**Background**

Injection-moulding and die-casting plants still unload many machines by hand. A builder of such machines wants to sell them with a floor-standing six-axis robot arm that takes the hot part out, turns it over and sets it down beside the machine. It expects to order 800 arms a year. The control cabinet is a separate purchase.

**Goals**

- Carry 20 kg, gripper included, centred 150 mm in front of the tool flange.
- Reach 1,850 mm from the base's turning axis to the tool flange.
- Turn at least 135° each way at the base.
- Turn at 90°/s or more at the base, and at 200°/s or more on each wrist axis.
- Return to a taught point within ±0.1 mm.
- Hold the load and keep the joint positions when power fails.
- Let any motor be changed with the arm on its floor plate, and the zeros be restored with simple gauges.

**Constraints**

- The wrist must enter a 260 mm gap between mould halves. No robot cable may hang outside from the elbow to the flange.
- The arm weighs at most 260 kg, for the plants' lifting gear.
- Floor plate: four M16 anchors on a 350 mm square, four 10 mm dowels on a 290 mm square.
- Tool face: eight M6 and two 6 H7 holes on a 60 mm circle, with a 70 mm spigot.
- Supply: 220 V three-phase through the cabinet. Air at 6 bar and 24 V signals must be available at the elbow.
- Enclosure IP40. The wrist also meets splashes of release agent.
- If control fails at full speed, mechanical stops at base, shoulder and elbow must end the movement without damage.
- Works cost without cabinet: at most EUR 9,000.
- The maker mills, turns, hobs, welds, laser-cuts and bends sheet, and paints. It grinds bores, journals and faces, but not gear flanks. Suppliers offer castings of all kinds, forgings, extrusions, mouldings, heat treatment, electronics and drives.

---

## What 20 kg at full reach asks

The load weighs 196 N. With a 730 mm upper arm, a forearm of 825.5 mm set 100 mm above the elbow axis, and a 127 mm hand, the flange reaches 170 + 730 + 831.5 + 127 = 1,858.5 mm from the base axis J1.

Stretched level, the load hangs 1.84 m from the shoulder J2: 196 × 1.84 = 361 N m. The arm's own weight brings this to about 968 N m, an estimate to be tested. Each kilogram at the wrist costs J2 another 9.81 × 1.56 = 15 N m, so weight beyond the shoulder is the scarce thing.

## Where the motors go

| Question | Chosen | Rejected, and why |
|---|---|---|
| J1 motor | Beside the axis, gears to a hollow reducer | On the axis: it blocks the centre, and the cables must wind round the outside through 310° |
| J2 weight | Carried by the drive | Balancing cylinder: a 1,078 N m reducer already covers 968, so it adds cost and upkeep |
| J3 motor | On the elbow axis | At the shoulder with a rod linkage: saves only 4.6 kg × 9.81 × 0.73 m = 33 N m, and adds joints |
| J5 motor | Crosswise in the fork's root, with a belt | On the J5 axis: it would end 214 mm from the middle. With 115 mm on the other side that is 329 mm, against 260 allowed |
| J6 motor | In the hand | At the elbow, with shafts and bevel gears through the forearm: moves 1.7 kg back by 0.83 m, which saves only 14 N m at J2, and needs fine bevel gears |

The cost aim settles the motor range: one 3 kW type serves J1 and J2, one 400 W type serves J4 to J6, and only J3 has its own, of 1.2 kW.

## Torque, axis by axis

Motor torque is rated torque × ratio × 0.8. Torques are in N m at the joint.

| Axis | Gravity, estimated | Ratio | Motor gives | Reducer rated | Brake holds |
|---|---|---|---|---|---|
| J1 | 0 | 163.2 | 1,247 | 980 | 3,264 |
| J2 | 968 | 161 | 1,230 | 1,078 | 3,220 |
| J3 | 377 | 153 | 490 | 412 | 765 |
| J4 | 57 | 66.5 | 68 | 98 | 100 |
| J5 | 57 | 80 | 81 | 63 | 120 |
| J6 | 0, load centred | 50 | 51 | 51 | 75 |

J1 to J4 have cycloidal reducers, whose main bearings also carry the arm. J5 and J6 have flat strain-wave units. Current limits in the drives are meant to keep every reducer within its peak, which is 2,690 N m at J2. Driving, J2 reaches 2,685; in braking the losses add to the torque: 20.84 × 161 / 0.8 = 4,194 N m. The limits for braking must be lowered before release.

The spur pair at J1 has 0.1 mm of backlash. At the flange that is 0.1 / 102 / 54 × 1,858 = 0.034 mm, so finish-hobbed flanks can serve.

## One cheek, one arm, load in the middle

The turret has a single cheek. The J2 motor sits on one side of it, the reducer and upper arm on the other. The elbow leads the forearm back into the plane of J1. A second cheek would need another bearing bored in line.

The upper arm is hollow. At its waist it is 133 × 67 mm outside and 109 × 40 inside, a section modulus of about 120 cm³. J2's driving peak of 2,685 N m gives 22 MPa there.

Twelve M12 screws on a 132 mm circle hold the arm: 12 × 65 kN × 0.12 × 0.066 m = 6.2 kN m of friction. Bare heads would press the aluminium with 65,000 / 111 = 586 MPa. Hardened 30 mm washers bring that to 115 MPa.

The forearm is a tapering tube, 74 mm outside and 62 inside at its narrowest. The load's 196 N × 0.561 m = 110 N m gives 5.5 MPa. Fatigue of both castings, with the wrist's weight, starts and stops, is still to be worked out.

## A wrist for the mould gap

The fork is 200 mm wide, and each cover adds 15, so the wrist measures 230. An 85-tooth belt joins two 20-tooth pulleys 162.5 mm apart. At the drive's limit it pulls 2.12 N m / 0.0159 m = 133 N. The J5 reducer carries one side of the hand; a ball bearing on a hollow trunnion carries the other and lets the cables through.

## Materials and processes at 800 a year

| Pieces | Material | Process | What it asks of the shape |
|---|---|---|---|
| Base; turret | Cast iron; ductile iron | Sand cast, milled | Draft, cores, stock on seats. Their weight doesn't load J2 |
| Upper arm, elbow, forearm, fork, tilting body | Aluminium A356 | Sand cast, milled | Cored rooms. The upper arm's flat back is its machining datum |
| J4 ring, tool flange, trunnion, cable tubes | Steel C45 | Turned | Round sections |
| Gears | 16MnCr5 | Hobbed, case-hardened | Bore and ends ground |
| J6 plate, seal cap | Aluminium 6061 | Milled; turned | The J6 seats bored in line in one set-up |
| Elbow and wrist covers; cable drum | ABS; PA6 | Injection moulded | Even walls, draft |
| Brackets and plates | Steel S235 | Laser cut, some bent | Flat, or one bend |
| Stop sleeve, stop pads, buffer | NBR rubber | Moulded | Simple two-part forms |
| Stop pin, end plates | 42CrMo4 | Turned | – |

Sand casting suits the volume and gives the cored rooms without metal dies. Motors, reducers, bearings, seals, belt and connectors are bought.

## Cables that twist

The trunk runs straight up the J1 axis for 406 mm between two clamps, through a tube of 52 mm bore, and takes ±155° as twist. At J2 a conduit leaves the turret parallel to the axis, and its 735 mm bow swings round with the arm. The wrist's harness twists over 522 mm along J4, then coils round a drum at J5. That is 382° a metre at J1 and 345 at J4, where torsion cables are commonly rated for 180 to 360: a maker must confirm a type for it, or the free runs must grow. An air outlet and a four-pole socket sit on the elbow.

Two lithium cells feed the encoders through diodes, so one holds the turn counts while the other is changed.

## Assembly and service

1. The turret takes its J1 reducer and goes on the base; the carrier screws go in from below.
2. The J2 reducer, the J2 and J1 motors and the upper arm follow.
3. The elbow goes on with its J3 and J4 drives, then the forearm.
4. The wrist is built and wired on the bench, then screwed on and plugged in inside the elbow.
5. Grease, zeros and covers come last.

The J1 and J2 motors are outside. J3 and J4 come out behind the elbow covers, J5 sideways from the fork, and J6 forward with its plate, once the cable drum is off. The arm must be propped first, since the brake leaves with the motor. An 8 mm pin sets the zeros of J1 to J3, a 4 mm key those of J4 to J6.

## Check against the brief

| Target | Verdict |
|---|---|
| 20 kg at 150 mm | To be tested. The rated torques cover the estimated weights, but J2, J3 and J5 have only about a tenth in hand, and the reducers' tilting moments are to be confirmed |
| Reach 1,850 mm | Met, 1,858 |
| Base ±135° | Met, ±155° |
| Speeds | Met: base 110°/s against 90, wrist 273, 240 and 375°/s against 200 |
| ±0.1 mm | To be tested |
| Hold load, keep positions | Met: brakes hold at least 1.7 times the estimated gravity, cells keep the counts; the J5 brake acts through the belt, so a broken belt lets the hand drop |
| Motor change, simple zeros | Met: all six come out in place; one pin, one key |
| 260 mm gap | Met, 230 |
| No outside cable past the elbow | Met, all run inside forearm, fork and hand |
| 260 kg | Met, 230 |
| Floor plate, tool face | Met: 20 mm holes on 350, 10 mm on 290; eight M6 and two 6 mm on 60, spigot 70 |
| Supply, air, signals | Met: 220 V at the base, 6 bar and 24 V, 1 A at the elbow |
| IP40, splashes | To be tested; foam gaskets seal the wrist covers, but release agent can crack ABS, which may call for another plastic |
| Stops at full speed | Missed at J1, J2 and J3 |
| EUR 9,000 | Not costed, every piece has yet to be priced; shared motors, no balancer, hobbed gears and sand castings serve it |

At the base the load alone brings ½ × 81 kg m² × 1.92² = 149 J, too much for 11.5 mm of rubber. At the shoulder it brings ½ × 68 kg m² × 2.45² = 204 J. To take that within 20 mm, half its thickness, the 32 × 40 mm pad would need a mean 10 kN, or 8 MPa, more than such rubber gives. The small elbow buffer can't absorb its estimated 95 J either. The controller slows each joint before the end of its range, and after an overrun the stop and reducer are inspected. That is no help when control itself fails, so before release all three stops must be rebuilt round hydraulic shock absorbers, sized for all that moves and the drive's push. These are too long for the rubber's places; the base can give up 20° each way to make room. The model still has the rubber stops at all three joints.

The manual has the J5 belt changed every 5,000 hours, less than a year of three shifts, and the hand propped before anyone works under it. A life test of the belt has yet to confirm the interval. The hazard stays open until then; failing that, J5 needs a brake on the reducer's shaft.

The J5 and J6 encoder leads bend at only about four diameters, because the fork's neck and the drum have no more room. Their life is to be tested; if it falls short, thinner cable is needed.

design.py (build123d, millimetres) builds the pieces and their assembly, and ends with product, the parts list, where each made piece names the folder of its shop programs. Its other words: bodies: what moves as one, the first standing still; joins: how the copies of a body hold; joints: a tree, each at 0 in the pose drawn; couples: gears, screws, belts and cables; order: each copy with the way it comes from, and how far; show: about six seconds of the product at work; stands: false if it is held, hung or bolted down; mounted: what a wall, door or bench holds; yearly: how many are made in a year; spec: the ratings, loads, sizes and flows of such a product; drives: what moves each axis; tools: tool points with their payload; unit: two parts of one bought reducer or screw; harnesses: wires and cables with their ends, holds and runs, cut to length. Part 1 of 5:

FILE: design.py
"""Six-axis industrial robot arm: 20 kg payload, 1850 mm reach."""
import math
from collections import namedtuple
from functools import cache

from build123d import *


X, Y, Z = Vector(1, 0, 0), Vector(0, 1, 0), Vector(0, 0, 1)
# Machined features; "axis" points out of the metal. kind: drill, flat (flat bottom), ream, tap (blind) or tap through.
Holes = namedtuple("Holes", "points axis d depth kind pitch", defaults=("drill", None))
# A round seat, cut from a cored hole; lead is the chamfer at its mouth, above the metal that stands over it.
Seat = namedtuple("Seat", "centre axis d depth cored lead above", defaults=(0, 0, 4))
Groove = namedtuple("Groove", "centre axis bore cord")  # for an O-ring in a face
Slot = namedtuple("Slot", "centre axis along d depth")  # for a dowel, which fits it across and is free along it
Pin = namedtuple("Pin", "d length")
Bearing = namedtuple("Bearing", "bore od width")
Motor = namedtuple("Motor", "frame flange pilot spigot pcd screw shaft length shoulder key key_length stator brake cap end cord")
Cycloidal = namedtuple("Cycloidal", "od flange pcd places screw pilot spigot face carrier out_pcd out_count out_screw nose bore gaps", defaults=((),))
Gear = namedtuple("Gear", "teeth width length bore hub")
Clip = namedtuple("Clip", "d width liner screw offset")
# A bent bracket; holes are (from the corner, across, diameter), threads (up, across, size).
Angle = namedtuple("Angle", "thick width foot rise foot_holes rise_holes threads")


def square_to(centre, axis):
    """The plane through centre that looks along axis."""
    return Plane(origin=centre, x_dir=Y if abs(axis.X) > 0.5 else X, z_dir=axis)


def ring(centre, axis, pcd, count, start=0, gaps=()):
    """Points on a bolt circle."""
    return [square_to(centre, axis).from_local_coords(Vector(pcd / 2, 0).rotate(Axis.Z, start + 360 * k / count)) for k in range(count) if k not in gaps]


def ring_recess(centre, axis, bore, cord):
    """The step round a bore's mouth that takes an O-ring."""
    return Seat(Vector(centre), axis, bore + 2 * GROOVE_WIDE * cord, (1 - SQUEEZE) * cord, bore, above=0.5)


def dowel_hole(centre, axis, pcd, angle, pin):
    """The reamed hole for half of the dowel that clocks a flange."""
    return Holes(ring(centre, axis, pcd, 1, angle), axis, pin.d, pin.length / 2 + 1, "ream")


def dowel_slot(centre, axis, pcd, angle, pin):
    """The radial slot for the dowel's other half: a pilot or a second dowel locates the piece, and this one only clocks it."""
    hole = dowel_hole(centre, axis, pcd, angle, pin)
    return Slot(hole.points[0], axis, (hole.points[0] - Vector(centre)).normalized(), pin.d + SLOT_PLAY, hole.depth)


def grease_port(name, point, axis, depth, stock):
    """A spot face for the plug's collar, and its thread."""
    return {f"{name} seat": Holes([point + axis * stock], axis, GREASE_COLLAR + 2, stock, "flat"), name: Holes([point], axis, GREASE_D, depth, "tap through", GREASE_PITCH)}


# Axes
SHOULDER_AHEAD, SHOULDER_HIGH, UPPER_ARM, ELBOW_RISE, FOREARM, HAND = 170, 494.6, 730, 100, 825.5, 127
SHOULDER = Vector(-SHOULDER_AHEAD, 0, SHOULDER_HIGH)
ELBOW = SHOULDER + Z * UPPER_ARM
WRIST = ELBOW + Z * ELBOW_RISE - X * FOREARM
# The ranges are the controller's; the stops of J1 to J3 stand just beyond them
RANGES = {"J1": [-155, 155], "J2": [-140, 65], "J3": [-75, 110], "J4": [-180, 180], "J5": [-115, 115], "J6": [-360, 360]}
OVERRUN = 2  # degrees from the end of a range to its stop
# Zeros: J1 to J3 take a gauge pin through two reamed holes, J4 to J6 a gauge key in two slots
ZERO_PIN, MARK_WIDE, MARK_DEEP = 8, 4, 1.5

# Threads and fits
PITCH = {3: 0.5, 4: 0.7, 5: 0.8, 6: 1, 8: 1.25, 10: 1.5, 12: 1.75}
CLEAR = {3: 3.4, 4: 4.5, 5: 5.5, 6: 6.6, 8: 9, 10: 11, 12: 13.5}
HEAD = {3: 5.5, 4: 7, 5: 8.5, 6: 10, 8: 13, 10: 16, 12: 18}
HEXAGON = {3: 2.5, 4: 3, 5: 4, 6: 5, 8: 6, 10: 8, 12: 10}
STOCK, PLAY, DRILL_POINT = 4, 0.05, 140
SQUEEZE, GROOVE_WIDE = 0.2, 1.4  # O-rings, by the cord
CONDUIT_CLIP, TRUNK_CLIP, CELL_CLIP = Clip(31, 15, 1.8, 6, 25), Clip(18, 15, 1.8, 6, 18), Clip(14.5, 12, 1.5, 3, 14.5)  # loop clamps
ELBOW_CLIP, WRIST_CLIP = Clip(9, 12, 1.5, 5, 14), Clip(6.5, 12, 1.5, 5, 13)
CLIP_BAND = 1
GREASE_D, GREASE_PITCH, GREASE_LENGTH, GREASE_COLLAR, GREASE_RING = 10, 1, 8, 14, 1.5  # DIN 908 plugs on DIN 7603 rings
GREASE_WAY = GREASE_D - GREASE_PITCH  # J1 to J3 are filled on the motor's side, and the spent grease leaves beyond the carrier
LARGE_DOWEL, MEDIUM_DOWEL, SMALL_DOWEL = Pin(10, 24), Pin(6, 16), Pin(5, 12)
SLOT_PLAY, SLOT_FREE = 0.02, 0.5  # a dowel's room in its slot: across, and each way along it
WASHER = {4: (4.3, 9, 0.8), 6: (6.4, 12, 1.6), 8: (8.4, 16, 1.6), 10: (10.5, 25, 4), 12: (13, 30, 6)}  # ISO 7089; M10 and M12 are heavy ones to DIN 7349

# Servo motors with brake and absolute encoder: standard 130, 80 and 60 mm flanges
LARGE = Motor(130, 12, 110, 5, 145, 8, 22, 57, 11, 6, 36, 150, 186, 86, 233, 2)
MEDIUM = Motor(80, 8, 70, 3, 90, 6, 19, 35, 5, 6, 25, 142, 180, 72, 206, 1.5)
SMALL = Motor(60, 7, 50, 3, 70, 5, 14, 30, 4, 5, 20, 76, 106, 56, 128, 1.5)
POWER_SOCKET, ENCODER_SOCKET = (94, -133), (59, -207)  # large motor: out from the axis, back from the flange
SOCKET_D, SOCKET_HIGH, SOCKET_FLANGE = 23, 14, (28, 2.5)  # M23 flange sockets
PLUG_NUT, PLUG_NECK, PLUG_HIGH, PLUG_BEND, PLUG_LONG = 27, 22, 20, 13, 56
MEDIUM_SOCKET, SMALL_SOCKET, SOCKET_PITCH = (50, -62), (37, -58), 16  # terminal blocks with a power and an encoder socket
KEYWAY = {5: 2.3, 6: 2.8}  # DIN 6885 depth in the hub

# Reducers
RV1 = Cycloidal(250, 57, 233, 16, 10, 210, 12, 60, 180, 142, 12, 12, 100, 62, (4, 12))
RV2 = Cycloidal(244, 26, 226, 12, 10, 200, 22, 46, 170, 132, 12, 12, 90, 0)
RV3 = Cycloidal(190, 24, 175, 12, 8, 158, 20, 40, 132, 100, 8, 10, 64, 0)
RV4 = Cycloidal(140, 20, 126, 8, 6, 110, 12, 42, 90, 70, 6, 8, 48, 31)
NOSE = 3  # height of a carrier's pilot
CARRIER_DOWEL = {RV1: LARGE_DOWEL, RV2: LARGE_DOWEL, RV3: LARGE_DOWEL, RV4: MEDIUM_DOWEL}
CARRIER_RING = {RV2: (102, 2.5), RV3: (73, 2.5)}  # O-rings between carrier and arm
SEAL1, SEAL2, SEAL3, SEAL4 = (60, 72, 8), (40, 62, 7), (30, 47, 7), (30, 42, 7)  # lip seals: shaft, outside, width
RATIO = {"J1": 54, "J2": 161, "J3": 153, "J4": 27, "J5": 80, "J6": 50}
SEAL_LEAD = 20  # degrees of the cones that open the lips of the seals

# Spur stages of J1 and J4; the tooth counts of a pair share no factor, and each gear gives half of its 0.1 of backlash
MODULE, BACKLASH = 1.5, 0.05
PINION1, WHEEL1 = Gear(45, 18, 66, LARGE.shaft, 38), Gear(136, 16, 8, 74, 180)  # a wheel's length is its web, its hub the recess
PINION4, WHEEL4 = Gear(28, 14, 27, SMALL.shaft, 26), Gear(69, 12, 6, 38, 86)
CENTRES1, CENTRES4 = MODULE * (PINION1.teeth + WHEEL1.teeth) / 2, MODULE * (PINION4.teeth + WHEEL4.teeth) / 2
WHEEL1_Z, WHEEL4_X = 307, -174
PINION_WASHER, SHAFT_WASHER = (8.5, 30, 6), (5.5, 20, 4)  # end plates that clamp the keyed hubs to the motors' shoulders: bore, outside, thickness
BEARING1, BEARING4, BEARING1_Z, BEARING4_X = Bearing(70, 90, 10), Bearing(35, 47, 7), 325, -159  # they carry the inputs beyond the wheels
END_FLOAT = 0.5  # behind their outer rings, as the reducers locate the inputs
WHEEL1_HOLES = Holes(ring((0, 0, WHEEL1.length), Z, 86, 6), Z, CLEAR[6], WHEEL1.length + 1)
WHEEL4_HOLES = Holes(ring((0, 0, WHEEL4.length), Z, 47, 6), Z, CLEAR[4], WHEEL4.length + 1)
TUBE1, TUBE4 = (60, 52, 64, 20, 175.5, 0.08), (30, 25, 34, 8.5, 132, 0.04)  # cable tubes: outside, bore, collar, collar length, length, interference
TUBE_CORD, NOSE_GAP = 2.5, 1  # an O-ring round each collar seals against the nose of the carrier
TUBE_RECESS = (1 - SQUEEZE) * TUBE_CORD - NOSE_GAP

# Base: four anchors on a 350 square, four dowels on a 290 square
ANCHORS, DOWELS, FOOT_R, FOOT_HIGH, BASE_PARTING = 350, 290, 38, 30, 16
BASE_TOP, NECK_R, DECK_SEAT = 200, 106, 175
CONE = [(179, 23), (162, 52), (148, 78), (137, 106), (131, 136), (128, 170)]
CONE_INSIDE = [(160, 26), (148, 52), (135, 78), (125, 104), (119, 132), (116, 156)]
BOX_END, BOX_HALF, BOX_LOW, BOX_TOP = 245, 112, 14, 162
BOX_MID = 89
EARTH, EARTH_WASHER, EARTH_LUG = Vector(215, 80, 50), 0.6, 0.8  # a boss inside the connector box
CORNERS = [(1, 1), (-1, 1), (-1, -1), (1, -1)]
# The J1 stop block is a V; the pin on the turret meets its flanks
STOP_PIN = Vector(-160, 16, BASE_TOP + RV1.face)
BLOCK_TURN, BLOCK_HALF, BLOCK_STEP, BLOCK_TOP = math.degrees(math.atan(STOP_PIN.Y / STOP_PIN.X)), 15, 243, 257
ZERO1_R = 139
TRUNK_BOSS, TRUNK_SCREWS = Vector(0, 102, 120), (-11, 11)  # for the bracket of the trunk's lower clamp
BASE_UNDERSIDE, BOTTOM_D, BOTTOM_THICK = 8, 356, 2  # the bottom cover lies flush in a recess
BOTTOM_SCREWS = ring((0, 0, 0), Z, 340, 8, 22.5)
DRAIN_TURN, DRAIN_MOUTH, DRAIN_Z = -180 / RV1.out_count, 170, 181  # the J1 grease leaves between two carrier screws, and comes out in the V of the stop block
DRAIN = ring(Z * BASE_TOP, Z, RV1.out_pcd, 1, DRAIN_TURN)[0]
DRAIN_PORT, DRAIN_RING = Vector(DRAIN_MOUTH, DRAIN.Y, DRAIN_Z), (12, 2.5)
PLATE_SCREWS = [(y, BOX_MID + z) for y in (-100, 100) for z in (-62, -30, 30, 62)]
BASE_WORK = {
    "anchor holes": Holes([Vector(a * ANCHORS / 2, b * ANCHORS / 2, 0) for a, b in CORNERS], -Z, 20, FOOT_HIGH + 1),
    "dowel holes": Holes([Vector(a * DOWELS / 2, b * DOWELS / 2, 0) for a, b in CORNERS], -Z, 10, FOOT_HIGH + 1, "ream"),
    "screw seats": Holes(ring((0, 0, DECK_SEAT - 5), -Z, RV1.out_pcd, RV1.out_count), -Z, 22, 5, "flat"),
    "carrier pilot": Seat(Vector(0, 0, BASE_TOP), Z, RV1.nose, NOSE + NOSE_GAP, 56, 1),
    "tube bore": Seat(Vector(0, 0, BASE_TOP - NOSE - NOSE_GAP), Z, TUBE1[2], TUBE1[3], 56, 0.5),
    "O-ring recess": ring_recess(Z * (BASE_TOP - NOSE - NOSE_GAP), Z, TUBE1[2], TUBE_CORD)._replace(depth=TUBE_RECESS),
    "carrier screws": Holes(ring((0, 0, BASE_TOP), Z, RV1.out_pcd, RV1.out_count), Z, CLEAR[12], BASE_TOP - DECK_SEAT + 1),
    "carrier dowel slot": dowel_slot(Z * BASE_TOP, Z, RV1.out_pcd, DRAIN_TURN + 180, CARRIER_DOWEL[RV1]),
    "zero pin hole": Holes([Vector(ZERO1_R, 0, BLOCK_STEP)], Z, ZERO_PIN, 16, "ream"),
    "drain": Holes([DRAIN], Z, GREASE_WAY, BASE_TOP - DRAIN_Z + 2),
    "O-ring groove of the drain": Groove(DRAIN, Z, *DRAIN_RING),
    **grease_port("J1 grease outlet", DRAIN_PORT, X, 8, 8),
    "grease way": Holes([DRAIN_PORT], X, GREASE_WAY, round(DRAIN_MOUTH - DRAIN.X) + 2),
    "bracket threads": Holes([TRUNK_BOSS + X * x for x in TRUNK_SCREWS], -Z, 6, 12, "tap"),
    "bottom cover threads": Holes([p + Z * (BASE_UNDERSIDE + BOTTOM_THICK) for p in BOTTOM_SCREWS], -Z, 5, 9, "tap"),
    "plate threads": Holes([Vector(BOX_END, y, z) for y, z in PLATE_SCREWS], X, 5, 11, "tap"),
    "earth seat": Holes([EARTH + X * 3], X, 22, 3, "flat"),
    "earth thread": Holes([EARTH], X, 5, 10, "tap"),
}

# Turret
TURRET_SEAT, FLANGE_R, FLANGE_TOP, DRUM_R, DRUM_TOP, DRUM_ROOF = BASE_TOP + RV1.face, 148, 277, 126, 341, 326
CAP_SEAT, MOTOR1_SEAT, PAD_THICK = 347, 383, 20
CHEEK_R, CHEEK_NEAR, CHEEK_WEB, CHEEK_FAR, MOTOR2_SEAT, RV2_SEAT = 127, -15, -5, 66, -14, 72
MOTOR1 = Vector(0, -CENTRES1, MOTOR1_SEAT)
STOP_SHANK, STOP_STEM, STOP_SUNK, STOP_SLEEVE = Pin(28, 42), Pin(24, 40), 32, 47  # the shank stands in a fitted bore
LUGS = [Vector(x, -174, 281) for x in (-69, 69)]
ZERO2_R = 140
ZERO_LUG = SHOULDER + Vector(0, 28, ZERO2_R)
GREASE2 = -85  # from J2
PAD_FLOOR, PAD_SLEEVE, SLEEVE_HOLE = 8, 9, 8.7  # the screw of a stop pad clamps a steel sleeve
# J2 stops: the arm's dog presses a thick pad against a cast shoulder
DOG_HALF, PAD2_R, PAD2_SIZE, PAD2_THICK, LEDGE2, SHOULDER2_TOP = 11.5, 144, (32, 40), 40, 73.5, 116
STOPS2 = {way: Pos(SHOULDER) * Rot(0, end + way * (OVERRUN + DOG_HALF), 0) for way, end in zip((-1, 1), RANGES["J2"])}
PADS2 = [at * Plane(origin=(way * PAD2_THICK, LEDGE2 + 0.5 + PAD2_SIZE[1] / 2, PAD2_R), x_dir=Z, z_dir=-X * way).location for way, at in STOPS2.items()]
PAD2_THREADS = [Holes([at.position], at.z_axis.direction, 6, 13, "tap") for at in PADS2]
CAP_D, CAP_HIGH, CAP_PCD, CAP_PILOT, CAP_SPIGOT = 104, 11, 92, 78, 7
CAP_CORD, CAP_RING_Z, GROMMET = 2, CAP_SEAT - 3.5, Pin(68, 5)
CAP_GROOVE = Pin(CAP_PILOT + 2 * (1 - SQUEEZE) * CAP_CORD, GROOVE_WIDE * CAP_CORD)
CAP_SCREWS = ring((0, 0, 0), Z, CAP_PCD, 6, -90)[:3]  # on the side that the cheek leaves open
BRACKET_SEAT, BRACKET_SCREWS = Vector(40, 98, 350), (-12, 12)  # for the conduit bracket
TURRET_WORK = {
    "J1 case bore": Seat(Vector(0, 0, TURRET_SEAT), -Z, RV1.pilot, 36, RV1.pilot - 2 * STOCK, 1),
    "J1 case threads": Holes(ring((0, 0, TURRET_SEAT), -Z, RV1.pcd, RV1.places, gaps=RV1.gaps), -Z, RV1.screw, 21, "tap"),
    "tooling holes": Holes(ring((0, 0, TURRET_SEAT), Z, 274, 9, 15)[:4], -Z, 8.5, FLANGE_TOP - TURRET_SEAT + 1),
    "J1 zero pin hole": Holes([Vector(ZERO1_R, 0, TURRET_SEAT)], -Z, ZERO_PIN, FLANGE_TOP - TURRET_SEAT + 1, "ream"),
    "stop pin bore": Seat(STOP_PIN, -Z, STOP_SHANK.d, STOP_SUNK, 0, 0.5),
    "stop pin thread": Holes([STOP_PIN + Z * STOP_SUNK], -Z, 10, 18, "tap"),
    "J1 motor pilot": Seat(MOTOR1, Z, LARGE.pilot, LARGE.spigot + 1, 76, 1),
    "J1 motor threads": Holes(ring(MOTOR1, Z, LARGE.pcd, 4, 45), Z, LARGE.screw, PAD_THICK + 1, "tap through"),
    "J1 O-ring recess": ring_recess(MOTOR1, Z, LARGE.pilot, LARGE.cord),
    "cap pilot": Seat(Z * DRUM_ROOF, -Z, CAP_PILOT, CAP_SEAT + STOCK - DRUM_ROOF, 70, 0, 1),
    "bearing relief": Seat(Z * DRUM_ROOF, -Z, BEARING1.od - 6, BEARING1_Z + BEARING1.width + 1 - DRUM_ROOF, CAP_PILOT, 0, 1),
    "bearing seat": Seat(Z * DRUM_ROOF, -Z, BEARING1.od, BEARING1_Z + BEARING1.width + END_FLOAT - DRUM_ROOF, BEARING1.od - 6, 0.5, 1),
    "drum threads": Holes([Vector(DRUM_R - 1, y, 305) for y in (-20, 20)], X, 6, 10, "tap"),
    "cap threads": Holes([p + Z * CAP_SEAT for p in CAP_SCREWS], Z, 5, 7, "tap"),
    "bracket threads": Holes([BRACKET_SEAT + X * x for x in BRACKET_SCREWS], Z, 6, 12, "tap"),
    "lifting eye thread": Holes([Vector(-56, 46, 598.5)], Z, 12, 22, "tap"),
    "J2 motor pilot": Seat(SHOULDER + Y * MOTOR2_SEAT, -Y, LARGE.pilot, 14, 50, 1),
    "J2 O-ring recess": ring_recess(SHOULDER + Y * MOTOR2_SEAT, -Y, LARGE.pilot, LARGE.cord),
    "J2 seal seat": Seat(SHOULDER, -Y, SEAL2[1], SEAL2[2] + 1, 50, 0.5),
    "J2 motor threads": Holes(ring(SHOULDER + Y * MOTOR2_SEAT, -Y, LARGE.pcd, 4, 45), -Y, LARGE.screw, 19, "tap"),
    "J2 grease inlet": Holes([SHOULDER + Vector(GREASE2, MOTOR2_SEAT)], -Y, GREASE_D, 30, "tap through", GREASE_PITCH),
    **grease_port("J1 grease inlet", Vector(0, -CENTRES1 - 45, 323), -Y, 10, 1),
    "lug threads": Holes(LUGS, -Y, 10, 18, "tap"),
    "J2 zero pin hole": Holes([ZERO_LUG], -Y, ZERO_PIN, CHEEK_FAR - ZERO_LUG.Y + 1, "ream"),
    "J2 case bore": Seat(SHOULDER + Y * RV2_SEAT, Y, RV2.pilot, RV2.spigot + 2, RV2.pilot - 2 * STOCK, 1),
    "J2 case threads": Holes(ring(SHOULDER + Y * RV2_SEAT, Y, RV2.pcd, RV2.places), Y, RV2.screw, 22, "tap"),
}

# Upper arm, from J2: height, front edge
ARM_ROWS = [(20, -92, 99), (105, -79, 95), (180, -67, 91), (265, -58, 87), (375, -52, 83), (490, -53, 80), (570, -58, 79), (645, -66, 79), (715, -75, 80)]
ARM_FACE, ARM_NEAR, ARM_FAR, ARM_BACK, ARM_WALL = RV2_SEAT + RV2.face, 122, 192, 198, 12
ARM_PARTING = (ARM_NEAR + ARM_FAR) / 2
HUBS = [(0, 112, 86, 142), (UPPER_ARM, 92, 66, 138)]  # height, radius, radius of the screw well, its floor
HUB_COVER_THICK = 2
ARM_BEAD, ARM_PANEL = 13, 3  # the near face lies sunk between a bead along each edge
# J3 stop: a steel block whose foot is let into the arm and takes the blow; the rubber is bonded round its post, and the screws only hold it down
BUFFER_SIZE, BUFFER_HIGH, BUFFER_PITCH = (56, 25), 22, 24
BUFFER_POST, BUFFER_FOOT, BUFFER_SUNK = (41, 19), (58, 27), 12
BUFFER3 = Pos(0, ARM_FACE, UPPER_ARM) * Rot(0, -8, 0) * Plane(origin=-Z * 126, x_dir=X, z_dir=-Y).location
CLIP_SEAT, CLIP_HEIGHTS, GATE_PAD = 214, (400, 450), -113  # the clips stand on spacers, so that the arm's whole back is one datum face
CLIP_SPACER = (6.4, 20, CLIP_SEAT - ARM_BACK)
ZERO3 = Z.rotate(Axis.Y, 38) * 112  # from J3
BUFFER3_SCREWS = [(BUFFER3 * Pos(u * BUFFER_PITCH / 2, 0)).position for u in (-1, 1)]
ARM_WORK = {
    "J2 carrier pilot": Seat(Vector(0, ARM_FACE, 0), -Y, RV2.nose, NOSE + NOSE_GAP, 0, 1),
    "J3 carrier pilot": Seat(Vector(0, ARM_FACE, UPPER_ARM), -Y, RV3.nose, NOSE + NOSE_GAP, 0, 1),
    **{f"{j} grease room": Seat(Vector(0, ARM_FACE + NOSE + NOSE_GAP, z), -Y, rv.nose - 8, 6, above=0) for j, rv, z in (("J2", RV2, 0), ("J3", RV3, UPPER_ARM))},
    "grease ways": Holes([Vector(0, ARM_BACK, z) for z, *hub in HUBS], Y, GREASE_WAY, ARM_BACK - ARM_FACE + STOCK + 0.5),
    "grease outlets": Holes([Vector(0, ARM_BACK, z) for z, *hub in HUBS], Y, GREASE_D, 10, "tap", GREASE_PITCH),
    "J2 carrier screws": Holes(ring((0, ARM_FACE, 0), -Y, RV2.out_pcd, RV2.out_count), -Y, CLEAR[12], 32),
    "J3 carrier screws": Holes(ring((0, ARM_FACE, UPPER_ARM), -Y, RV3.out_pcd, RV3.out_count), -Y, CLEAR[10], 28),
    **{f"{j} O-ring groove": Groove(Vector(0, ARM_FACE, z), -Y, *CARRIER_RING[rv]) for j, rv, z in (("J2", RV2, 0), ("J3", RV3, UPPER_ARM))},
    **{f"{j} dowel slot": dowel_slot((0, ARM_FACE, z), -Y, rv.out_pcd, -180 / rv.out_count, CARRIER_DOWEL[rv]) for j, rv, z in (("J2", RV2, 0), ("J3", RV3, UPPER_ARM))},
    "J2 zero pin hole": Holes([Vector(0, RV2_SEAT + 3, ZERO2_R)], -Y, ZERO_PIN, 14, "ream"),
    "J3 zero pin hole": Holes([ZERO3 + Vector(0, ARM_NEAR, UPPER_ARM)], -Y, ZERO_PIN, ARM_PARTING - ARM_NEAR + 1, "ream"),
    "buffer threads": Holes([p + Y * BUFFER_SUNK for p in BUFFER3_SCREWS], -Y, 8, 19, "tap through"),
    **{f"{j} washer seats": Holes(ring((0, floor + 4, z), Y, rv.out_pcd, rv.out_count), Y, WASHER[rv.out_screw][1] + 1, 4, "flat") for j, rv, (z, r, well, floor) in zip(("J2", "J3"), (RV2, RV3), HUBS)},
    **{f"{j} cover threads": Holes(ring((0, ARM_BACK, z), Y, 2 * well + 18, 4, 45), Y, 4, 10, "tap") for j, (z, r, well, floor) in zip(("J2", "J3"), HUBS)},
    "clip threads": Holes([Vector(CONDUIT_CLIP.offset, ARM_BACK, z) for z in CLIP_HEIGHTS], Y, 6, ARM_BACK - ARM_FAR + ARM_WALL, "tap through"),
}

# Elbow housing, from J3. Body rows: x, half width, bottom, top, fullness
ELBOW_FRONT, ELBOW_NEAR, ELBOW_FAR, BARREL_R, FOREARM_R = -216, -108, 114, 110, 77
ELBOW_ROWS = [(-220, 77, 23, 177, 2), (-200, 79, 21, 180, 2.1), (-176, 85, 14, 188, 2.5), (-148, 90, 0, 197, 2.9), (-118, 92, -24, 204, 3.2), (-80, 93, -52, 211, 3.5),
              (-30, 93, -66, 217, 3.7), (30, 92, -56, 217, 3.7), (90, 88, -24, 205, 3.7)]
ELBOW_ROOM = [(-146, 81, 22, 184), (-80, 84, -22, 197), (75, 83, -22, 203)]
# Hump over the J4 motor: x and z of its crest, lean, length down from the crest, half width
HUMP_ROWS = [(-209, 174, 0, 90, 26), (-192, 201, 3, 125, 46), (-155, 225, 12, 165, 60), (-100, 243, 24, 202, 73)]
HATCH_LEAN, HATCH_OUT, HATCH_CREST, HATCH_LONG, HATCH_HALF = 35, 115, 226, 224, 82
SILL_OVER, SILL_HALF, SILL_DEEP = 1.5, 68, 6  # seat of the rear cover's lower edge: past that edge, half width, depth
HATCH_AXIS = X.rotate(Axis.Y, -HATCH_LEAN)
HATCH = Plane(origin=HATCH_AXIS * HATCH_OUT + Z.rotate(Axis.Y, -HATCH_LEAN) * (HATCH_CREST - HATCH_LONG / 2), x_dir=Y, z_dir=HATCH_AXIS)
HATCH_SCREWS = [(s * u, v) for u, v in ((31, 99), (75, 14), (50, -93)) for s in (-1, 1)]
TEARDROP = [(0, 0, 105), (-73, 121, 37)]
TEARDROP_SCREWS = [(-101, 65), (-89, -42), (0, -98), (98, 0), (-7, 117)]
RV3_SEAT, MOTOR3_SEAT, MOTOR4_SEAT = ARM_FACE - RV3.face, 22, -144
GREASE_ROOM3 = (53, 96, 30, 51, 4)  # a cored ring round the J3 motor's boss: inner and outer radius, near and far face, corners
MOTOR4 = Vector(MOTOR4_SEAT, 0, ELBOW_RISE + CENTRES4)
ROLL = Vector(ELBOW_FRONT, 0, ELBOW_RISE)
SIDE_PAD = -95
USER_SOCKET, AIR_OUTLET, GLAND = Vector(-131, SIDE_PAD, 108), Vector(-37, -92, 179), Vector(-88, 98, 122)
INLET3, OUTLET4 = Vector(BARREL_R - 6, 57, 23), Vector(-198, 77, ELBOW_RISE)
OUTLET_PAD = [(-34, 173, 23), (-78, 128, 10), (12, 104, 10)]
ELBOW_BOSS = Vector(-35, ELBOW_CLIP.d / 2 + ELBOW_CLIP.liner + CLIP_BAND, ELBOW_RISE - ELBOW_CLIP.offset)  # holds the wrist's cables on the J4 axis
GLAND_THREAD = 32
MARK4_PAD, MARK4_LONG, MARK4_HALF = -83, 13, 13
TOP_BOSSES = [Vector(x, s * y, z) for x, y, z in ((-143, 25, 233), (-73, 35, 256)) for s in (-1, 1)]
STOP_LUGS = [(-124, -3), (80, 94)]
ELBOW_WORK = {
    "J3 case well": Seat(Vector(0, ELBOW_FAR, 0), Y, RV3.od + 4, ELBOW_FAR - RV3_SEAT, RV3.pilot - 2 * STOCK, 1),
    "J3 case bore": Seat(Vector(0, RV3_SEAT, 0), Y, RV3.pilot, RV3.spigot + 2, RV3.pilot - 2 * STOCK, 1),
    "J3 case threads": Holes(ring((0, RV3_SEAT, 0), Y, RV3.pcd, RV3.places), Y, RV3.screw, 19, "tap"),
    "gland seat": Holes([GLAND + Y * STOCK], Y, 50, STOCK, "flat"),
    "gland thread": Holes([GLAND], Y, GLAND_THREAD, 20, "tap through", 1.5),
    "zero pin hole": Holes([ZERO3 + Y * ELBOW_FAR], Y, ZERO_PIN, 12, "ream"),
    "clip thread": Holes([ELBOW_BOSS], -Y, ELBOW_CLIP.screw, 10, "tap"),
    "J3 motor seat": Seat(Vector(0, MOTOR3_SEAT, 0), -Y, 142, 0, 38),
    "J3 motor pilot": Seat(Vector(0, MOTOR3_SEAT, 0), -Y, MEDIUM.pilot, 7, 38, 0.5),
    "J3 O-ring recess": ring_recess(Y * MOTOR3_SEAT, -Y, MEDIUM.pilot, MEDIUM.cord),
    "J3 seal seat": Seat(Vector(0, MOTOR3_SEAT + 7, 0), -Y, SEAL3[1], SEAL3[2] + 1, 38, 0.5),
    "J3 motor threads": Holes(ring((0, MOTOR3_SEAT, 0), -Y, MEDIUM.pcd, 4, 45), -Y, MEDIUM.screw, 14, "tap"),
    **grease_port("J3 grease inlet", INLET3, X, 34, 6),  # it passes between two case screws
    "side cover threads": Holes([Vector(x, ELBOW_NEAR, z) for x, z in TEARDROP_SCREWS], -Y, 5, 14, "tap"),
    "socket seat": Holes([USER_SOCKET - Y * 2], -Y, 40, 2, "flat"),
    "socket hole": Holes([USER_SOCKET], -Y, 17, 16),
    "socket threads": Holes(ring(USER_SOCKET, -Y, 31, 4, 45), -Y, 3, 7, "tap"),
    "air outlet seat": Holes([AIR_OUTLET - Y * 2], -Y, 30, 2, "flat"),
    "air outlet thread": Holes([AIR_OUTLET], -Y, 16, 28, "tap through", 1.5),
    "J4 case bore": Seat(ROLL, -X, RV4.pilot, 36, RV4.pilot - 2 * STOCK, 1),  # it runs out in the gear room, and the wheel passes it
    "J4 case threads": Holes(ring(ROLL, -X, RV4.pcd, RV4.places, 22.5), -X, RV4.screw, 17, "tap"),
    "J4 seal seat": Seat(Vector(BEARING4_X + BEARING4.width + END_FLOAT, 0, ELBOW_RISE), -X, SEAL4[1], SEAL4[2], 36, 0.5, BEARING4.width + 1),
    "J4 bearing seat": Seat(Vector(BEARING4_X, 0, ELBOW_RISE), -X, BEARING4.od, BEARING4.width + END_FLOAT, SEAL4[1], 0.5),
    "J4 motor seat": Seat(MOTOR4, X, 84, 0, 42),
    "J4 motor pilot": Seat(MOTOR4, X, SMALL.pilot, 16, 42, 0.5),
    "J4 O-ring recess": ring_recess(MOTOR4, X, SMALL.pilot, SMALL.cord),
    "J4 motor threads": Holes(ring(MOTOR4, X, SMALL.pcd, 4, 45), X, SMALL.screw, 10.5, "tap"),
    "rear cover threads": Holes([HATCH.from_local_coords(p) for p in HATCH_SCREWS], HATCH_AXIS, 5, 14, "tap"),
    "accessory threads": Holes(TOP_BOSSES, Z, 8, 12, "tap"),
    **grease_port("J4 grease inlet", Vector(-205, 0, 190), -X, 22, 4),
    **grease_port("J4 grease outlet", OUTLET4, Y, 28, 5),
}
COVER_WALL, COVER_FLOOR = 3, 4
COVER_ROUND, COVER_CREASE = COVER_WALL / 2, 3  # inside radii: where a screw pocket meets the wall, and where the wall bends
GATE_WIDE, GATE_DEEP = 4, 1.8  # the covers are gated at their edge, off the face that seats
SIDE_GATE, REAR_GATE = (Vector(TEARDROP[1][0], TEARDROP[1][1] + TEARDROP[1][2]), Y), (Vector(0, -HATCH_LONG / 2), -Y)
# Side cover: height over its rim, then the circles of the teardrop there
SIDE_COVER = [(0, TEARDROP), (62, [(0, 2, 84), (-72, 119, 22)]), (92, [(-4, 8, 54), (-59, 99, 11)])]
# Rear cover: height over its rim, top, bottom, half width
REAR_COVER = [(0, 112, -112, 82), (12, 105, -110, 79), (19, 101, -109, 72), (22, 97, -107, 59), (30, 85, -101, 51), (44, 50, -68, 36)]

# J4 ring, from its open end
RING_LONG, RING_GAP, RING_BORE = 58, 1, 144
RING_FLOOR = RV4.face - RING_GAP
FOREARM_PCD, FORK_PCD, FOREARM_PILOT, FORK_PILOT = 128, 90, 100, 74
RING_WORK = {
    "carrier screws": Holes(ring((0, 0, RING_LONG - 5), Z, RV4.out_pcd, RV4.out_count, 22.5), Z, CLEAR[8], RING_LONG - RING_FLOOR - 4),
    "forearm threads": Holes(ring((0, 0, RING_LONG), Z, FOREARM_PCD, 6, 30), Z, 8, RING_LONG - RING_FLOOR, "tap through"),
    "carrier dowel hole": dowel_hole(Z * (RING_LONG - 5), Z, RV4.out_pcd, 22.5 + 180 / RV4.out_count, CARRIER_DOWEL[RV4])._replace(depth=RING_LONG - RING_FLOOR - 4),
    "forearm dowel hole": dowel_hole(Z * RING_LONG, Z, FOREARM_PCD, 0, MEDIUM_DOWEL)._replace(depth=RING_LONG - RING_FLOOR + 1),
}

# Forearm, from the fork: radius, length along it
FORK_END = 236
FOREARM_LONG = FOREARM + ELBOW_FRONT - RING_GAP - RING_LONG - FORK_END
FOREARM_WALL, FORK_NECK_R, SPIGOT, SPIGOT_PLAY = 6, 53, 4, 0.12
FOREARM_NECK, FOREARM_BELL = [(53, 13), (45, 24), (39, 35), (37, 48)], [(47.5, 228), (50, 256), (60, 279), (77, 295)]
FOREARM_GRIPS, SEAT_STOCK, SEAT_CORNER = (12, 19), 2, 2.5
# The floors of the cast pockets are milled flat for the washers; a ball mill reaches them from the rim
FOREARM_SEATS = [Holes(ring(Z * z + axis * grip, axis, pcd, 6, 30), axis, WASHER[size][1] + 0.5, SEAT_STOCK, "flat")
                 for (z, axis, pcd, size), grip in zip(((0, Z, FORK_PCD, 6), (FOREARM_LONG, -Z, FOREARM_PCD, 8)), FOREARM_GRIPS)]
FOREARM_WORK = {
    "fork screws": Holes(ring((0, 0, 0), -Z, FORK_PCD, 6, 30), -Z, CLEAR[6], FOREARM_GRIPS[0] + SEAT_STOCK + 1),
    "ring screws": Holes(ring((0, 0, FOREARM_LONG), Z, FOREARM_PCD, 6, 30), Z, CLEAR[8], FOREARM_GRIPS[1] + SEAT_STOCK + 1),
    "fork dowel hole": dowel_hole((0, 0, 0), -Z, FORK_PCD, 0, MEDIUM_DOWEL),
    "ring dowel hole": dowel_hole(Z * FOREARM_LONG, Z, FOREARM_PCD, 0, MEDIUM_DOWEL),
}

# Wrist fork, from the wrist centre. The belt has 85 teeth of 5 mm pitch and is 8 wide
BELT_TEETH, BELT_PITCH, BELT_WIDE, PULLEY_TEETH = 85, 5, 8, 20
BELT_CENTRES = (BELT_TEETH - PULLEY_TEETH) * BELT_PITCH / 2
OVAL = [(0, 0, 75), (BELT_CENTRES, 0, 64)]
FORK_HALF, WINDOW_HALF, WINDOW_END, FORK_FLOOR, LEDGE, FORK_DRAFT = 100, 54, 120, 66, -74, 1.5
OVAL_EDGE = 6.5
OVAL_SCREWS = [(x + a * (r - OVAL_EDGE), b * (r - OVAL_EDGE)) for (x, z, r), end in zip(OVAL, (-1, 1)) for a, b in ((end, 0), (0, 1), (0, -1))]
PLATE5_SCREWS, PLATE5_THICK = [(u, s * 39) for u in (-22, 7) for s in (-1, 1)], 5
WAVE5_OD, WAVE5_FLANGE, WAVE5_PCD, WAVE5_PILOT, WAVE_OUT_PCD, WAVE_NOSE = 112, 10, 102, 90, 40, 24
BEARING5, BEARING5_PRESS, JOURNAL_PLAY, WAVE5_DOWEL_PCD = Bearing(50, 65, 7), 0.03, 0.02, 60  # tight in the tilting body; the trunnion slides into it
TRUNNION_D, TRUNNION_PCD, TRUNNION_PILOT, TRUNNION_BORE, TRUNNION_FLANGE = 94, 81, 68, 42, 5
FLOAT5 = 1  # the reducer locates the tilting body; the inner ring may slide this far each way on its journal
PULLEY_Y, WRIST_COVER_HIGH = -87, 14
MARK5_PAD, MARK5_HALF, MARK5_SIDE = -83, 9, -66  # on the nose of the near prong
FORK_BOSS = Vector(104, 80, 30)  # for the clamp of the J6 cables
GASKET, GASKET_WIDE, COLLAR_D, COLLAR_HIGH = 1.5, 13, 6.8, 1  # collars under the cover stand on the fork and squeeze the foam by a third
FORK_WORK = {
    "J5 reducer seat": Seat(Vector(0, -FORK_FLOOR, 0), -Y, WAVE5_OD + 4, 0, WAVE5_PILOT - 6),
    "J5 reducer bore": Seat(Vector(0, -FORK_FLOOR, 0), -Y, WAVE5_PILOT, 14, WAVE5_PILOT - 6, 0.5),
    "J5 reducer threads": Holes(ring((0, -FORK_FLOOR, 0), -Y, WAVE5_PCD, 12), -Y, 4, FORK_FLOOR - WINDOW_HALF, "tap through"),
    "motor ledge": Seat(Vector(BELT_CENTRES - 7, LEDGE, 0), -Y, 103, 0, 60),
    "motor plate threads": Holes([Vector(BELT_CENTRES + u, LEDGE, v) for u, v in PLATE5_SCREWS], -Y, 4, 12, "tap"),
    "near cover threads": Holes([Vector(x, -FORK_HALF, z) for x, z in OVAL_SCREWS], -Y, 4, 13, "tap"),
    "trunnion seat": Seat(Vector(0, FORK_FLOOR, 0), Y, TRUNNION_D + 4, 0, TRUNNION_PILOT - 6),
    "trunnion bore": Seat(Vector(0, FORK_FLOOR, 0), Y, TRUNNION_PILOT, 14, TRUNNION_PILOT - 6, 0.5),
    "trunnion threads": Holes(ring((0, FORK_FLOOR, 0), Y, TRUNNION_PCD, 4, 45), Y, 5, FORK_FLOOR - WINDOW_HALF, "tap through"),
    "clip thread": Holes([FORK_BOSS], Y, WRIST_CLIP.screw, 10, "tap"),
    "far cover threads": Holes([Vector(x, FORK_HALF, z) for x, z in OVAL_SCREWS], Y, 4, 13, "tap"),
    "forearm pilot": Seat(Vector(FORK_END, 0, 0), X, FORK_PILOT, SPIGOT + 2, 30, 0.5),
    "forearm threads": Holes(ring((FORK_END, 0, 0), X, FORK_PCD, 6, 30), X, 6, 13, "tap"),
    "dowel hole": dowel_hole(X * FORK_END, X, FORK_PCD, 0, MEDIUM_DOWEL),
    "anchor threads": Holes([Vector(FORK_END - SPIGOT - 2, y, -25) for y in (-9, 9)], X, 4, 10, "tap"),
}

# Tilting body, J6 plate and tool flange
BODY_FRONT, BODY_HALF, BODY_HIGH, BODY_TAIL, BODY_WALL = -77, 50, 57, 88, -40
PLATE6_THICK, PLATE6_BOSS, MOTOR6_SEAT = 11, 72, SMALL_SOCKET[1]
PLATE6_SCREWS = [(a * 38, b * 48) for a, b in CORNERS]
PLATE6_DOWELS = 102  # apart
PLATE6_LONG = MOTOR6_SEAT - BODY_FRONT + PLATE6_THICK
WAVE6_OD, WAVE6_FLANGE, WAVE6_PCD, WAVE6_PILOT, WAVE6_SPIGOT = 98, 18, 89, 76, 6
WAVE_CUP = 32  # radius of the flexible cup of size 25
BODY_WORK = {
    "output pilot": Seat(Vector(0, -BODY_HALF, 0), -Y, WAVE_NOSE, NOSE + NOSE_GAP, 0, 0.5),
    "output screws": Holes(ring((0, -BODY_HALF, 0), -Y, WAVE_OUT_PCD, 8), -Y, CLEAR[6], 13),
    "output dowel hole": dowel_hole(-Y * BODY_HALF, -Y, WAVE5_DOWEL_PCD, 0, SMALL_DOWEL),
    "driver way": Seat(Vector(0, BODY_HALF, 0), Y, 60, 13, 54),
    "bearing seat": Seat(Vector(0, BODY_HALF, 0), Y, BEARING5.od - BEARING5_PRESS, BEARING5.width, 60, 0.5),
    "screw seats": Holes(ring((0, BODY_WALL + 3, 0), Y, WAVE_OUT_PCD, 8), Y, 13, 3, "flat"),
    "plate threads": Holes([Vector(BODY_FRONT, y, z) for y, z in PLATE6_SCREWS], -X, 5, 13, "tap"),
    "plate dowel hole": dowel_hole(X * BODY_FRONT, -X, PLATE6_DOWELS, 90, SMALL_DOWEL),
    "plate dowel slot": dowel_slot(X * BODY_FRONT, -X, PLATE6_DOWELS, -90, SMALL_DOWEL),
}
PLATE6_WORK = {  # from the motor's face
    "motor pilot": Seat(Vector(0, 0, 0), -Z, SMALL.pilot, PLATE6_LONG - WAVE6_SPIGOT, 0, 0.5, 0),
    "motor O-ring recess": ring_recess((0, 0, 0), -Z, SMALL.pilot, SMALL.cord),
    "motor threads": Holes(ring((0, 0, 0), -Z, SMALL.pcd, 4, 45), -Z, SMALL.screw, 11, "tap"),
    "dowel holes": Holes(ring(Z * (PLATE6_LONG - PLATE6_THICK), -Z, PLATE6_DOWELS, 2, 90), -Z, SMALL_DOWEL.d, SMALL_DOWEL.length / 2 + 0.5, "ream"),
    "reducer bore": Seat(Vector(0, 0, PLATE6_LONG), Z, WAVE6_PILOT, WAVE6_SPIGOT + 1, 0, 0.5, 0),
    "reducer O-ring recess": ring_recess(Z * PLATE6_LONG, Z, WAVE6_PILOT, SMALL.cord),
    "reducer threads": Holes(ring((0, 0, PLATE6_LONG), Z, WAVE6_PCD, 12, 15), Z, 4, 8.2, "tap"),
    "screw heads": Holes([Vector(x, y, PLATE6_LONG) for x, y in PLATE6_SCREWS], Z, 10, 5.5, "flat"),
    "screw holes": Holes([Vector(x, y, PLATE6_LONG - 5.5) for x, y in PLATE6_SCREWS], Z, CLEAR[5], 6.5),
}
TOOL_D, TOOL_THICK, TOOL_SPIGOT, TOOL_STEP, TOOL_PCD = 88, 16, 70, 5, 60
TOOL_WORK = {
    "tool threads": Holes(ring((0, 0, TOOL_THICK), Z, TOOL_PCD, 8, 22.5), Z, 6, TOOL_THICK, "tap through"),
    "tool dowel holes": Holes(ring((0, 0, TOOL_THICK), Z, TOOL_PCD, 2, 90), Z, 6, TOOL_THICK + 1, "ream"),
    "output dowel hole": dowel_hole(Z * TOOL_THICK, Z, WAVE_OUT_PCD, 90, SMALL_DOWEL)._replace(depth=TOOL_THICK + 1),
    "screw heads": Holes(ring((0, 0, TOOL_THICK), Z, WAVE_OUT_PCD, 6), Z, 11, 6.5, "flat"),
    "screw holes": Holes(ring((0, 0, TOOL_THICK - 6.5), Z, WAVE_OUT_PCD, 6), Z, CLEAR[6], TOOL_THICK - 5.5),
}

# Sheet pieces and what they carry
PLATE_THICK, PLATE_SIZE, CONNECTOR, CONNECTOR_CUT = 5, (218, 144), (124, 90, 31), (86, 74)  # bulkhead housing of size 32 B: M5 on 110 x 65
CONNECTOR_SCREWS, AIR_INLET, TRAY_CORNER = [(a * 55, b * 32.5) for a, b in CORNERS], (79, 0), -90
BOARD, BOARD_HOLES, BOARD_UP, CELLS_UP, STANDOFF = (52, 34), [(a * 22, b * 13) for a, b in CORNERS], 102, (22, 56), 8
TRAY = Angle(3, 90, 24, 124, [(16, y, CLEAR[4]) for y in (-37, 37)], [(BOARD_UP + v, u, 4.2) for u, v in BOARD_HOLES], [(z + CELL_CLIP.offset, 0, CELL_CLIP.screw) for z in CELLS_UP])
TRUNK_BRACKET_X = TRUNK_CLIP.d / 2 + TRUNK_CLIP.liner + CLIP_BAND
# The trunk's two clamps stand on the J1 axis, one low in the base and one high over the seal cap
TRUNK_BRACKET = Angle(4, 62, 36, 156, [(p.X - TRUNK_BRACKET_X, p.Y, CLEAR[5]) for p in CAP_SCREWS[1:]], [], [(144, TRUNK_CLIP.offset, TRUNK_CLIP.screw)])
LOWER_BRACKET = Angle(4, 52, TRUNK_BOSS.Y - TRUNK_BRACKET_X + 9, 34, [(TRUNK_BOSS.Y - TRUNK_BRACKET_X, y, CLEAR[6]) for y in TRUNK_SCREWS], [], [(24, TRUNK_CLIP.offset, TRUNK_CLIP.screw)])
# The conduit leaves the turret parallel to J2, so that its bow swings round with the arm
CONDUIT_BRACKET, BRACKET_HEEL = (54, 100, 6), 11  # width, length, thickness; what stands behind its screws
CONDUIT_START = Vector(-12, 78)  # of the clip, from the bracket's seat
CONDUIT_THREAD = CONDUIT_START + X * CONDUIT_CLIP.offset
ANCHOR = Angle(3, 30, 22, 52, [(17, y, CLEAR[4]) for y in (-9, 9)], [(44, y, 5) for y in (-7, 7)], [])
# The cable drum stands on the J6 motor: its stem lines the trunnion, and the coil lies on its floor and round its wall. Heights are from its foot
COIL_STEM, COIL_D, COIL_FLOOR_D, COIL_FLOOR, COIL_TOP, COIL_WALL = 40, 68, 118, 41, 72, 2
COIL_SCREWS, COIL_FOOT = [(-11, y) for y in (-3.5, 3.5)], -7.5
COIL_TIE, COIL_TIE_HIGH, COIL_GAP = 180, 60, (80, 165)  # the tie and the gap in the wall, in degrees
PLATE5 = [(9, 39, 7), (-24, 39, 7), (-24, -39, 7), (9, -39, 7), (27, -22, 8), (27, 22, 8)]
PLATE5_SLOT = 4
SHEET_CORNER, BOARD_THICK, INSERTS, GLAND_HIGH, CELL = 3, 1.6, (18, -18), 26, (14.5, 50.5)
INSERT_SIZE, INSERT_BACK, MODULE_PITCH = (72, 34), 12, 14.7  # frames of size 16 B, for four modules each


# ---------------------------------------------------------------- shapes that many pieces share
def rod(start, axis, length, d, end_d=None):
    """A cylinder, or a cone with end_d."""
    at = square_to(Vector(start), axis)
    return Solid.make_cylinder(d / 2, length, at) if end_d is None else Solid.make_cone(d / 2, end_d / 2, length, at)

def turned(*runs):
    """A solid of revolution about z. A run is a corner (radius, z), or a list of such points that a smooth curve passes."""
    edges, ends = [], []
    for run in runs:
        points = [Vector(r, 0, z) for r, z in (run if isinstance(run, list) else [run])]
        ends.append((points[0], points[-1]))
        if len(points) > 1:
            edges.append(Edge.make_three_point_arc(*points) if len(points) == 3 else Edge.make_spline(points))
    edges += [Edge.make_line(a[1], b[0]) for a, b in zip(ends, ends[1:] + ends[:1]) if (a[1] - b[0]).length > 1e-6]
    return Solid.revolve(Face(Wire(edges)), 360, Axis.Z)


def outline(circles, inset=0):
    """The line stretched round circles (u, v, radius), taken anticlockwise; a negative radius is a hollow."""
    rounds = [(Vector(u, v), r - inset) for u, v, r in circles]
    pairs = list(zip(rounds, rounds[1:] + rounds[:1]))
    angles = [math.atan2((b - a).Y, (b - a).X) - math.acos((p - q) / (b - a).length) for (a, p), (b, q) in pairs]
    way = lambda t: Vector(math.cos(t), math.sin(t))
    edges = []
    for k, ((a, p), (b, q)) in enumerate(pairs):
        swing = (angles[k] - angles[k - 1]) % math.tau - (p < 0) * math.tau
        edges += [Edge.make_three_point_arc(*(a + way(angles[k - 1] + swing * f) * p for f in (0, 0.5, 1))), Edge.make_line(a + way(angles[k]) * p, b + way(angles[k]) * q)]
    return Wire(edges)


def oblong(u0, u1, v0, v1, r):
    """The corner circles of a rounded rectangle."""
    return [(u1 - r, v1 - r, r), (u0 + r, v1 - r, r), (u0 + r, v0 + r, r), (u1 - r, v0 + r, r)]


def slab(axis, circles, *levels, edges=(0, 0)):
    """An outline drawn out along X, Y or Z through levels, each a place or (place, inset for draft); edges: the radii at its low and high end."""
    plane = Plane.YZ if axis == X else Plane.XZ if axis == Y else Plane.XY
    levels = [level if isinstance(level, tuple) else (level, 0) for level in levels]
    solid = Solid.make_loft([Pos(axis * at) * plane.location * outline(circles, inset) for at, inset in levels], ruled=True)
    for end, r in zip((0, -1), edges):
        if r:
            solid = solid.fillet(r, solid.faces().sort_by(Axis((0, 0, 0), axis))[end].edges())
    return solid


def oval(half, low, high, fullness, egg=0, draft=0.03):
    """A closed section between an ellipse (fullness 2) and a rectangle; egg narrows its top."""
    turns = [math.pi * (k / 12 - 0.5) for k in range(13)]
    rays = [(math.cos(t), math.sin(t), (abs(math.cos(t)) ** fullness + abs(math.sin(t)) ** fullness) ** (-1 / fullness)) for t in turns]
    points = [Vector(half * c * r * (1 - egg * s * r), (low + high) / 2 + (high - low) / 2 * s * r) for c, s, r in rays]
    ways = [Vector(1, draft) * points[1].X, Vector(-1, draft) * points[-2].X]
    right = Edge.make_spline(points, ways, parameters=list(range(13)), scale=False)
    return Wire([right, right.mirror(Plane.YZ)])


def blend(first, second, radius, where=lambda edge: True):
    """Two solids as one, with a fillet along their seam."""
    both = first.fuse(second).solid()
    return both.fillet(radius, new_edges(first, second, combined=both).filter_by(where))


def drilling(holes):
    """Diameter and full depth of the drill that comes before tap or reamer."""
    if "tap" in holes.kind:
        pitch = holes.pitch or PITCH[holes.d]
        return holes.d - pitch, holes.depth + (2 * pitch if holes.kind == "tap" else 1)
    return (holes.d - 0.2, holes.depth + 1) if holes.kind == "ream" else (holes.d, holes.depth)


def slot_shape(slot):
    """The plane of a slot's mouth, and its end circles there."""
    return Plane(origin=slot.centre, x_dir=slot.along, z_dir=slot.axis), [(u, 0, slot.d / 2) for u in (-SLOT_FREE, SLOT_FREE)]


def machine(*features):
    """Cuts seats, slots and holes into the piece that is being built."""
    tools = []
    for f in features:
        if isinstance(f, Slot):
            mouth, ends = slot_shape(f)
            tools.append(mouth.location * slab(Z, ends, -f.depth, 2))
            continue
        r = (f.bore if isinstance(f, Groove) else f.d) / 2
        if isinstance(f, Groove):
            wide, deep = GROOVE_WIDE * f.cord, (1 - SQUEEZE) * f.cord
            tool, points = turned((r, 1), (r + wide, 1), (r + wide, -deep), (r, -deep)), [f.centre]
        elif isinstance(f, Seat):
            mouth = [(r + f.lead, 0), (r, -f.lead)] if f.lead else []
            tool, points = turned((0, f.above), (r + f.lead, f.above), *mouth, (r, -f.depth), (0, -f.depth)), [f.centre]
        else:
            d, depth = drilling(f)
            tip = 0 if f.kind == "flat" else d / 2 / math.tan(math.radians(DRILL_POINT / 2))
            full = f.depth + (2 * (f.d - d) if f.kind == "tap through" else 0)
            core = [(d / 2, -full), (d / 2, -depth), (0, -depth - tip)] if depth >= full else [(0, -full)]
            tool, points = turned((0, 2), (r, 2), (r, -full), *core), f.points
        tools += [square_to(p, f.axis).location * tool for p in points]
    if tools:
        add(tools, mode=Mode.SUBTRACT)


def face_off(point, axis):
    """Takes off all that stands beyond a machined face."""
    add(rod(point, axis, 50, 2000), mode=Mode.SUBTRACT, clean=False)


def zero_mark(start, end, out):
    """Cuts the slot for the gauge key into a face that looks along out."""
    at = Plane(origin=start, x_dir=Vector(end) - Vector(start), z_dir=out).location
    add(at * slab(Z, [(u, 0, MARK_WIDE / 2) for u in (0, (Vector(end) - Vector(start)).length)], -MARK_DEEP, 2), mode=Mode.SUBTRACT)


def zero_notch(edge, out, long):
    """The same across a rim, from a point of its edge along z."""
    floor = Vector(edge) + out * (MARK_WIDE / 2 - 2 * MARK_DEEP)
    add(slab(Z, [(p.X, p.Y, MARK_WIDE / 2) for p in (floor, floor + out * MARK_WIDE)], floor.Z, floor.Z + long), mode=Mode.SUBTRACT)


def on_flank(along, half_angle, r):
    """How far from the middle a corner circle lies that touches a radial flank."""
    return along * math.tan(math.radians(half_angle)) - r / math.cos(math.radians(half_angle))


# ---------------------------------------------------------------- castings: outside as cast, cored room, machined piece
def stop_block(front, rear, r):
    near, far = on_flank(front, BLOCK_HALF, 6), on_flank(rear, BLOCK_HALF, 6)
    return [(front, near, r), (front, -near, r), (rear, -far, r), (188, 0, r - 20), (rear, far, r)]


@cache
def base_skin():
    a, hollow = ANCHORS / 2, 500
    cone = turned((0, 20), (CONE[0][0], 20), CONE, [CONE[-1], (125.5, 175.7), (120, 178)], [(111, 178), (108, 179.2), (NECK_R + 0.8, 182)], (NECK_R, BASE_TOP + STOCK), (0, BASE_TOP + STOCK))
    box = slab(X, [(BOX_HALF - 10, BOX_TOP - 8, 8), (10 - BOX_HALF, BOX_TOP - 8, 8), (1 - BOX_HALF, BASE_PARTING, 2), (BOX_HALF - 1, BASE_PARTING, 2)], 0, BOX_END + STOCK)
    with BuildPart() as skin:
        add(blend(Rot(0, 0, 180) * cone, box, 5, lambda edge: edge.center().Z > 20.5))
        waist = 190 + hollow
        plate = [(a, a, FOOT_R - 2), (0, waist, -hollow), (-a, a, FOOT_R - 2), (-waist, 0, -hollow), (-a, -a, FOOT_R - 2), (0, -waist, -hollow), (a, -a, FOOT_R - 2), (waist, 0, -hollow)]
        add(slab(Z, plate, (BASE_UNDERSIDE, 0.3), BASE_PARTING, (25, 0.3), edges=(0, 2)))
        with PolarLocations(0, 4):  # feet
            add(slab(Z, [(a, a, FOOT_R), (131, 201, 6), (135, 135, 6), (201, 131, 6)], (-STOCK, 0.6), BASE_PARTING, (FOOT_HIGH, 0.4), edges=(0, 2)))
        add(slab(Z, oblong(128, 206, -BOX_HALF - 4, BOX_HALF + 4, 8), (FOOT_HIGH - 6, -0.2), FOOT_HIGH, (FOOT_HIGH + 7, 7.5)))  # blends between box and feet
        with Locations(Rot(0, 0, BLOCK_TURN)):  # J1 stop block, its root and its gusset
            add(slab(Z, stop_block(136, 209, 6), BOX_TOP - 2, (BLOCK_STEP, 1.6), edges=(0, 1.5)))
            add(slab(Z, stop_block(156, 204, 2.5), BLOCK_STEP - 3, (BLOCK_TOP, 0.5), edges=(0, 1)))
            add(slab(Z, stop_block(136, 209, 12), BOX_TOP - 1, (BOX_TOP + 6, 7)))
            add(slab(Z, oblong(110, 152, -42, 42, 18), BOX_TOP - 3, (190, 17)))
        add(slab(X, [(DRAIN.Y, DRAIN_Z - 2, 11.5), (DRAIN.Y, BOX_TOP + 2, 12.5)], NECK_R - 10, 142))  # rib over the grease way
    return skin.part


@cache
def base_room():
    with BuildPart() as room:
        add(turned((0, 0), (CONE_INSIDE[0][0], 0), CONE_INSIDE, [CONE_INSIDE[-1], (111, 167.5), (100, DECK_SEAT - 3)], (28, DECK_SEAT - 3), (28, BASE_TOP + 10), (0, BASE_TOP + 10)))
        add(slab(X, oblong(18 - BOX_HALF, BOX_HALF - 18, BOX_LOW + 18, BOX_TOP - 13, 12), 40, BOX_END + 10))
        add(slab(X, [(EARTH.Y, EARTH.Z, 8), (BOX_HALF - 10, EARTH.Z + 4, 9)], EARTH.X - 18, EARTH.X + 3), mode=Mode.SUBTRACT)  # boss for the earth screw
        add(Pos(TRUNK_BOSS) * slab(Z, oblong(-20, 20, -9, 34, 6), -2, 19), mode=Mode.SUBTRACT)
    return room.part


def make_base():
    with BuildPart() as base:
        add(base_skin())
        add(base_room(), mode=Mode.SUBTRACT)
        face_off((0, 0, 0), -Z)
        face_off((BOX_END, 0, 0), X)
        add(rod((0, 0, BASE_TOP), Z, 10, 2 * NECK_R + 10), mode=Mode.SUBTRACT)
        add(rod(Z * (BASE_UNDERSIDE + BOTTOM_THICK), -Z, BOTTOM_THICK + 1, BOTTOM_D + 2), mode=Mode.SUBTRACT)
        add(Pos(TRUNK_BOSS) * slab(Z, [(x, 0, 10) for x in (-22, 22)], -3, 0), mode=Mode.SUBTRACT)
        machine(*BASE_WORK.values())
    return base.part


CHEEK = [(SHOULDER.X, SHOULDER.Z, CHEEK_R), (-180, 269, 12), (-84, 269, 12)]
BACK_WEB = [(-44, 588, 10), (-100, 588, 10), (-100, 335, 5), (84, 335, 5)]


def stop_shoulder(way, inward=0):
    """The shoulder behind a J2 pad; its face has stock for the mill."""
    face = PAD2_THICK + 1
    return [(way * u, v, 4) for u, v in ((face, 130 - inward), (80, 110 - inward), (80, 146), (face, 158))][::way]
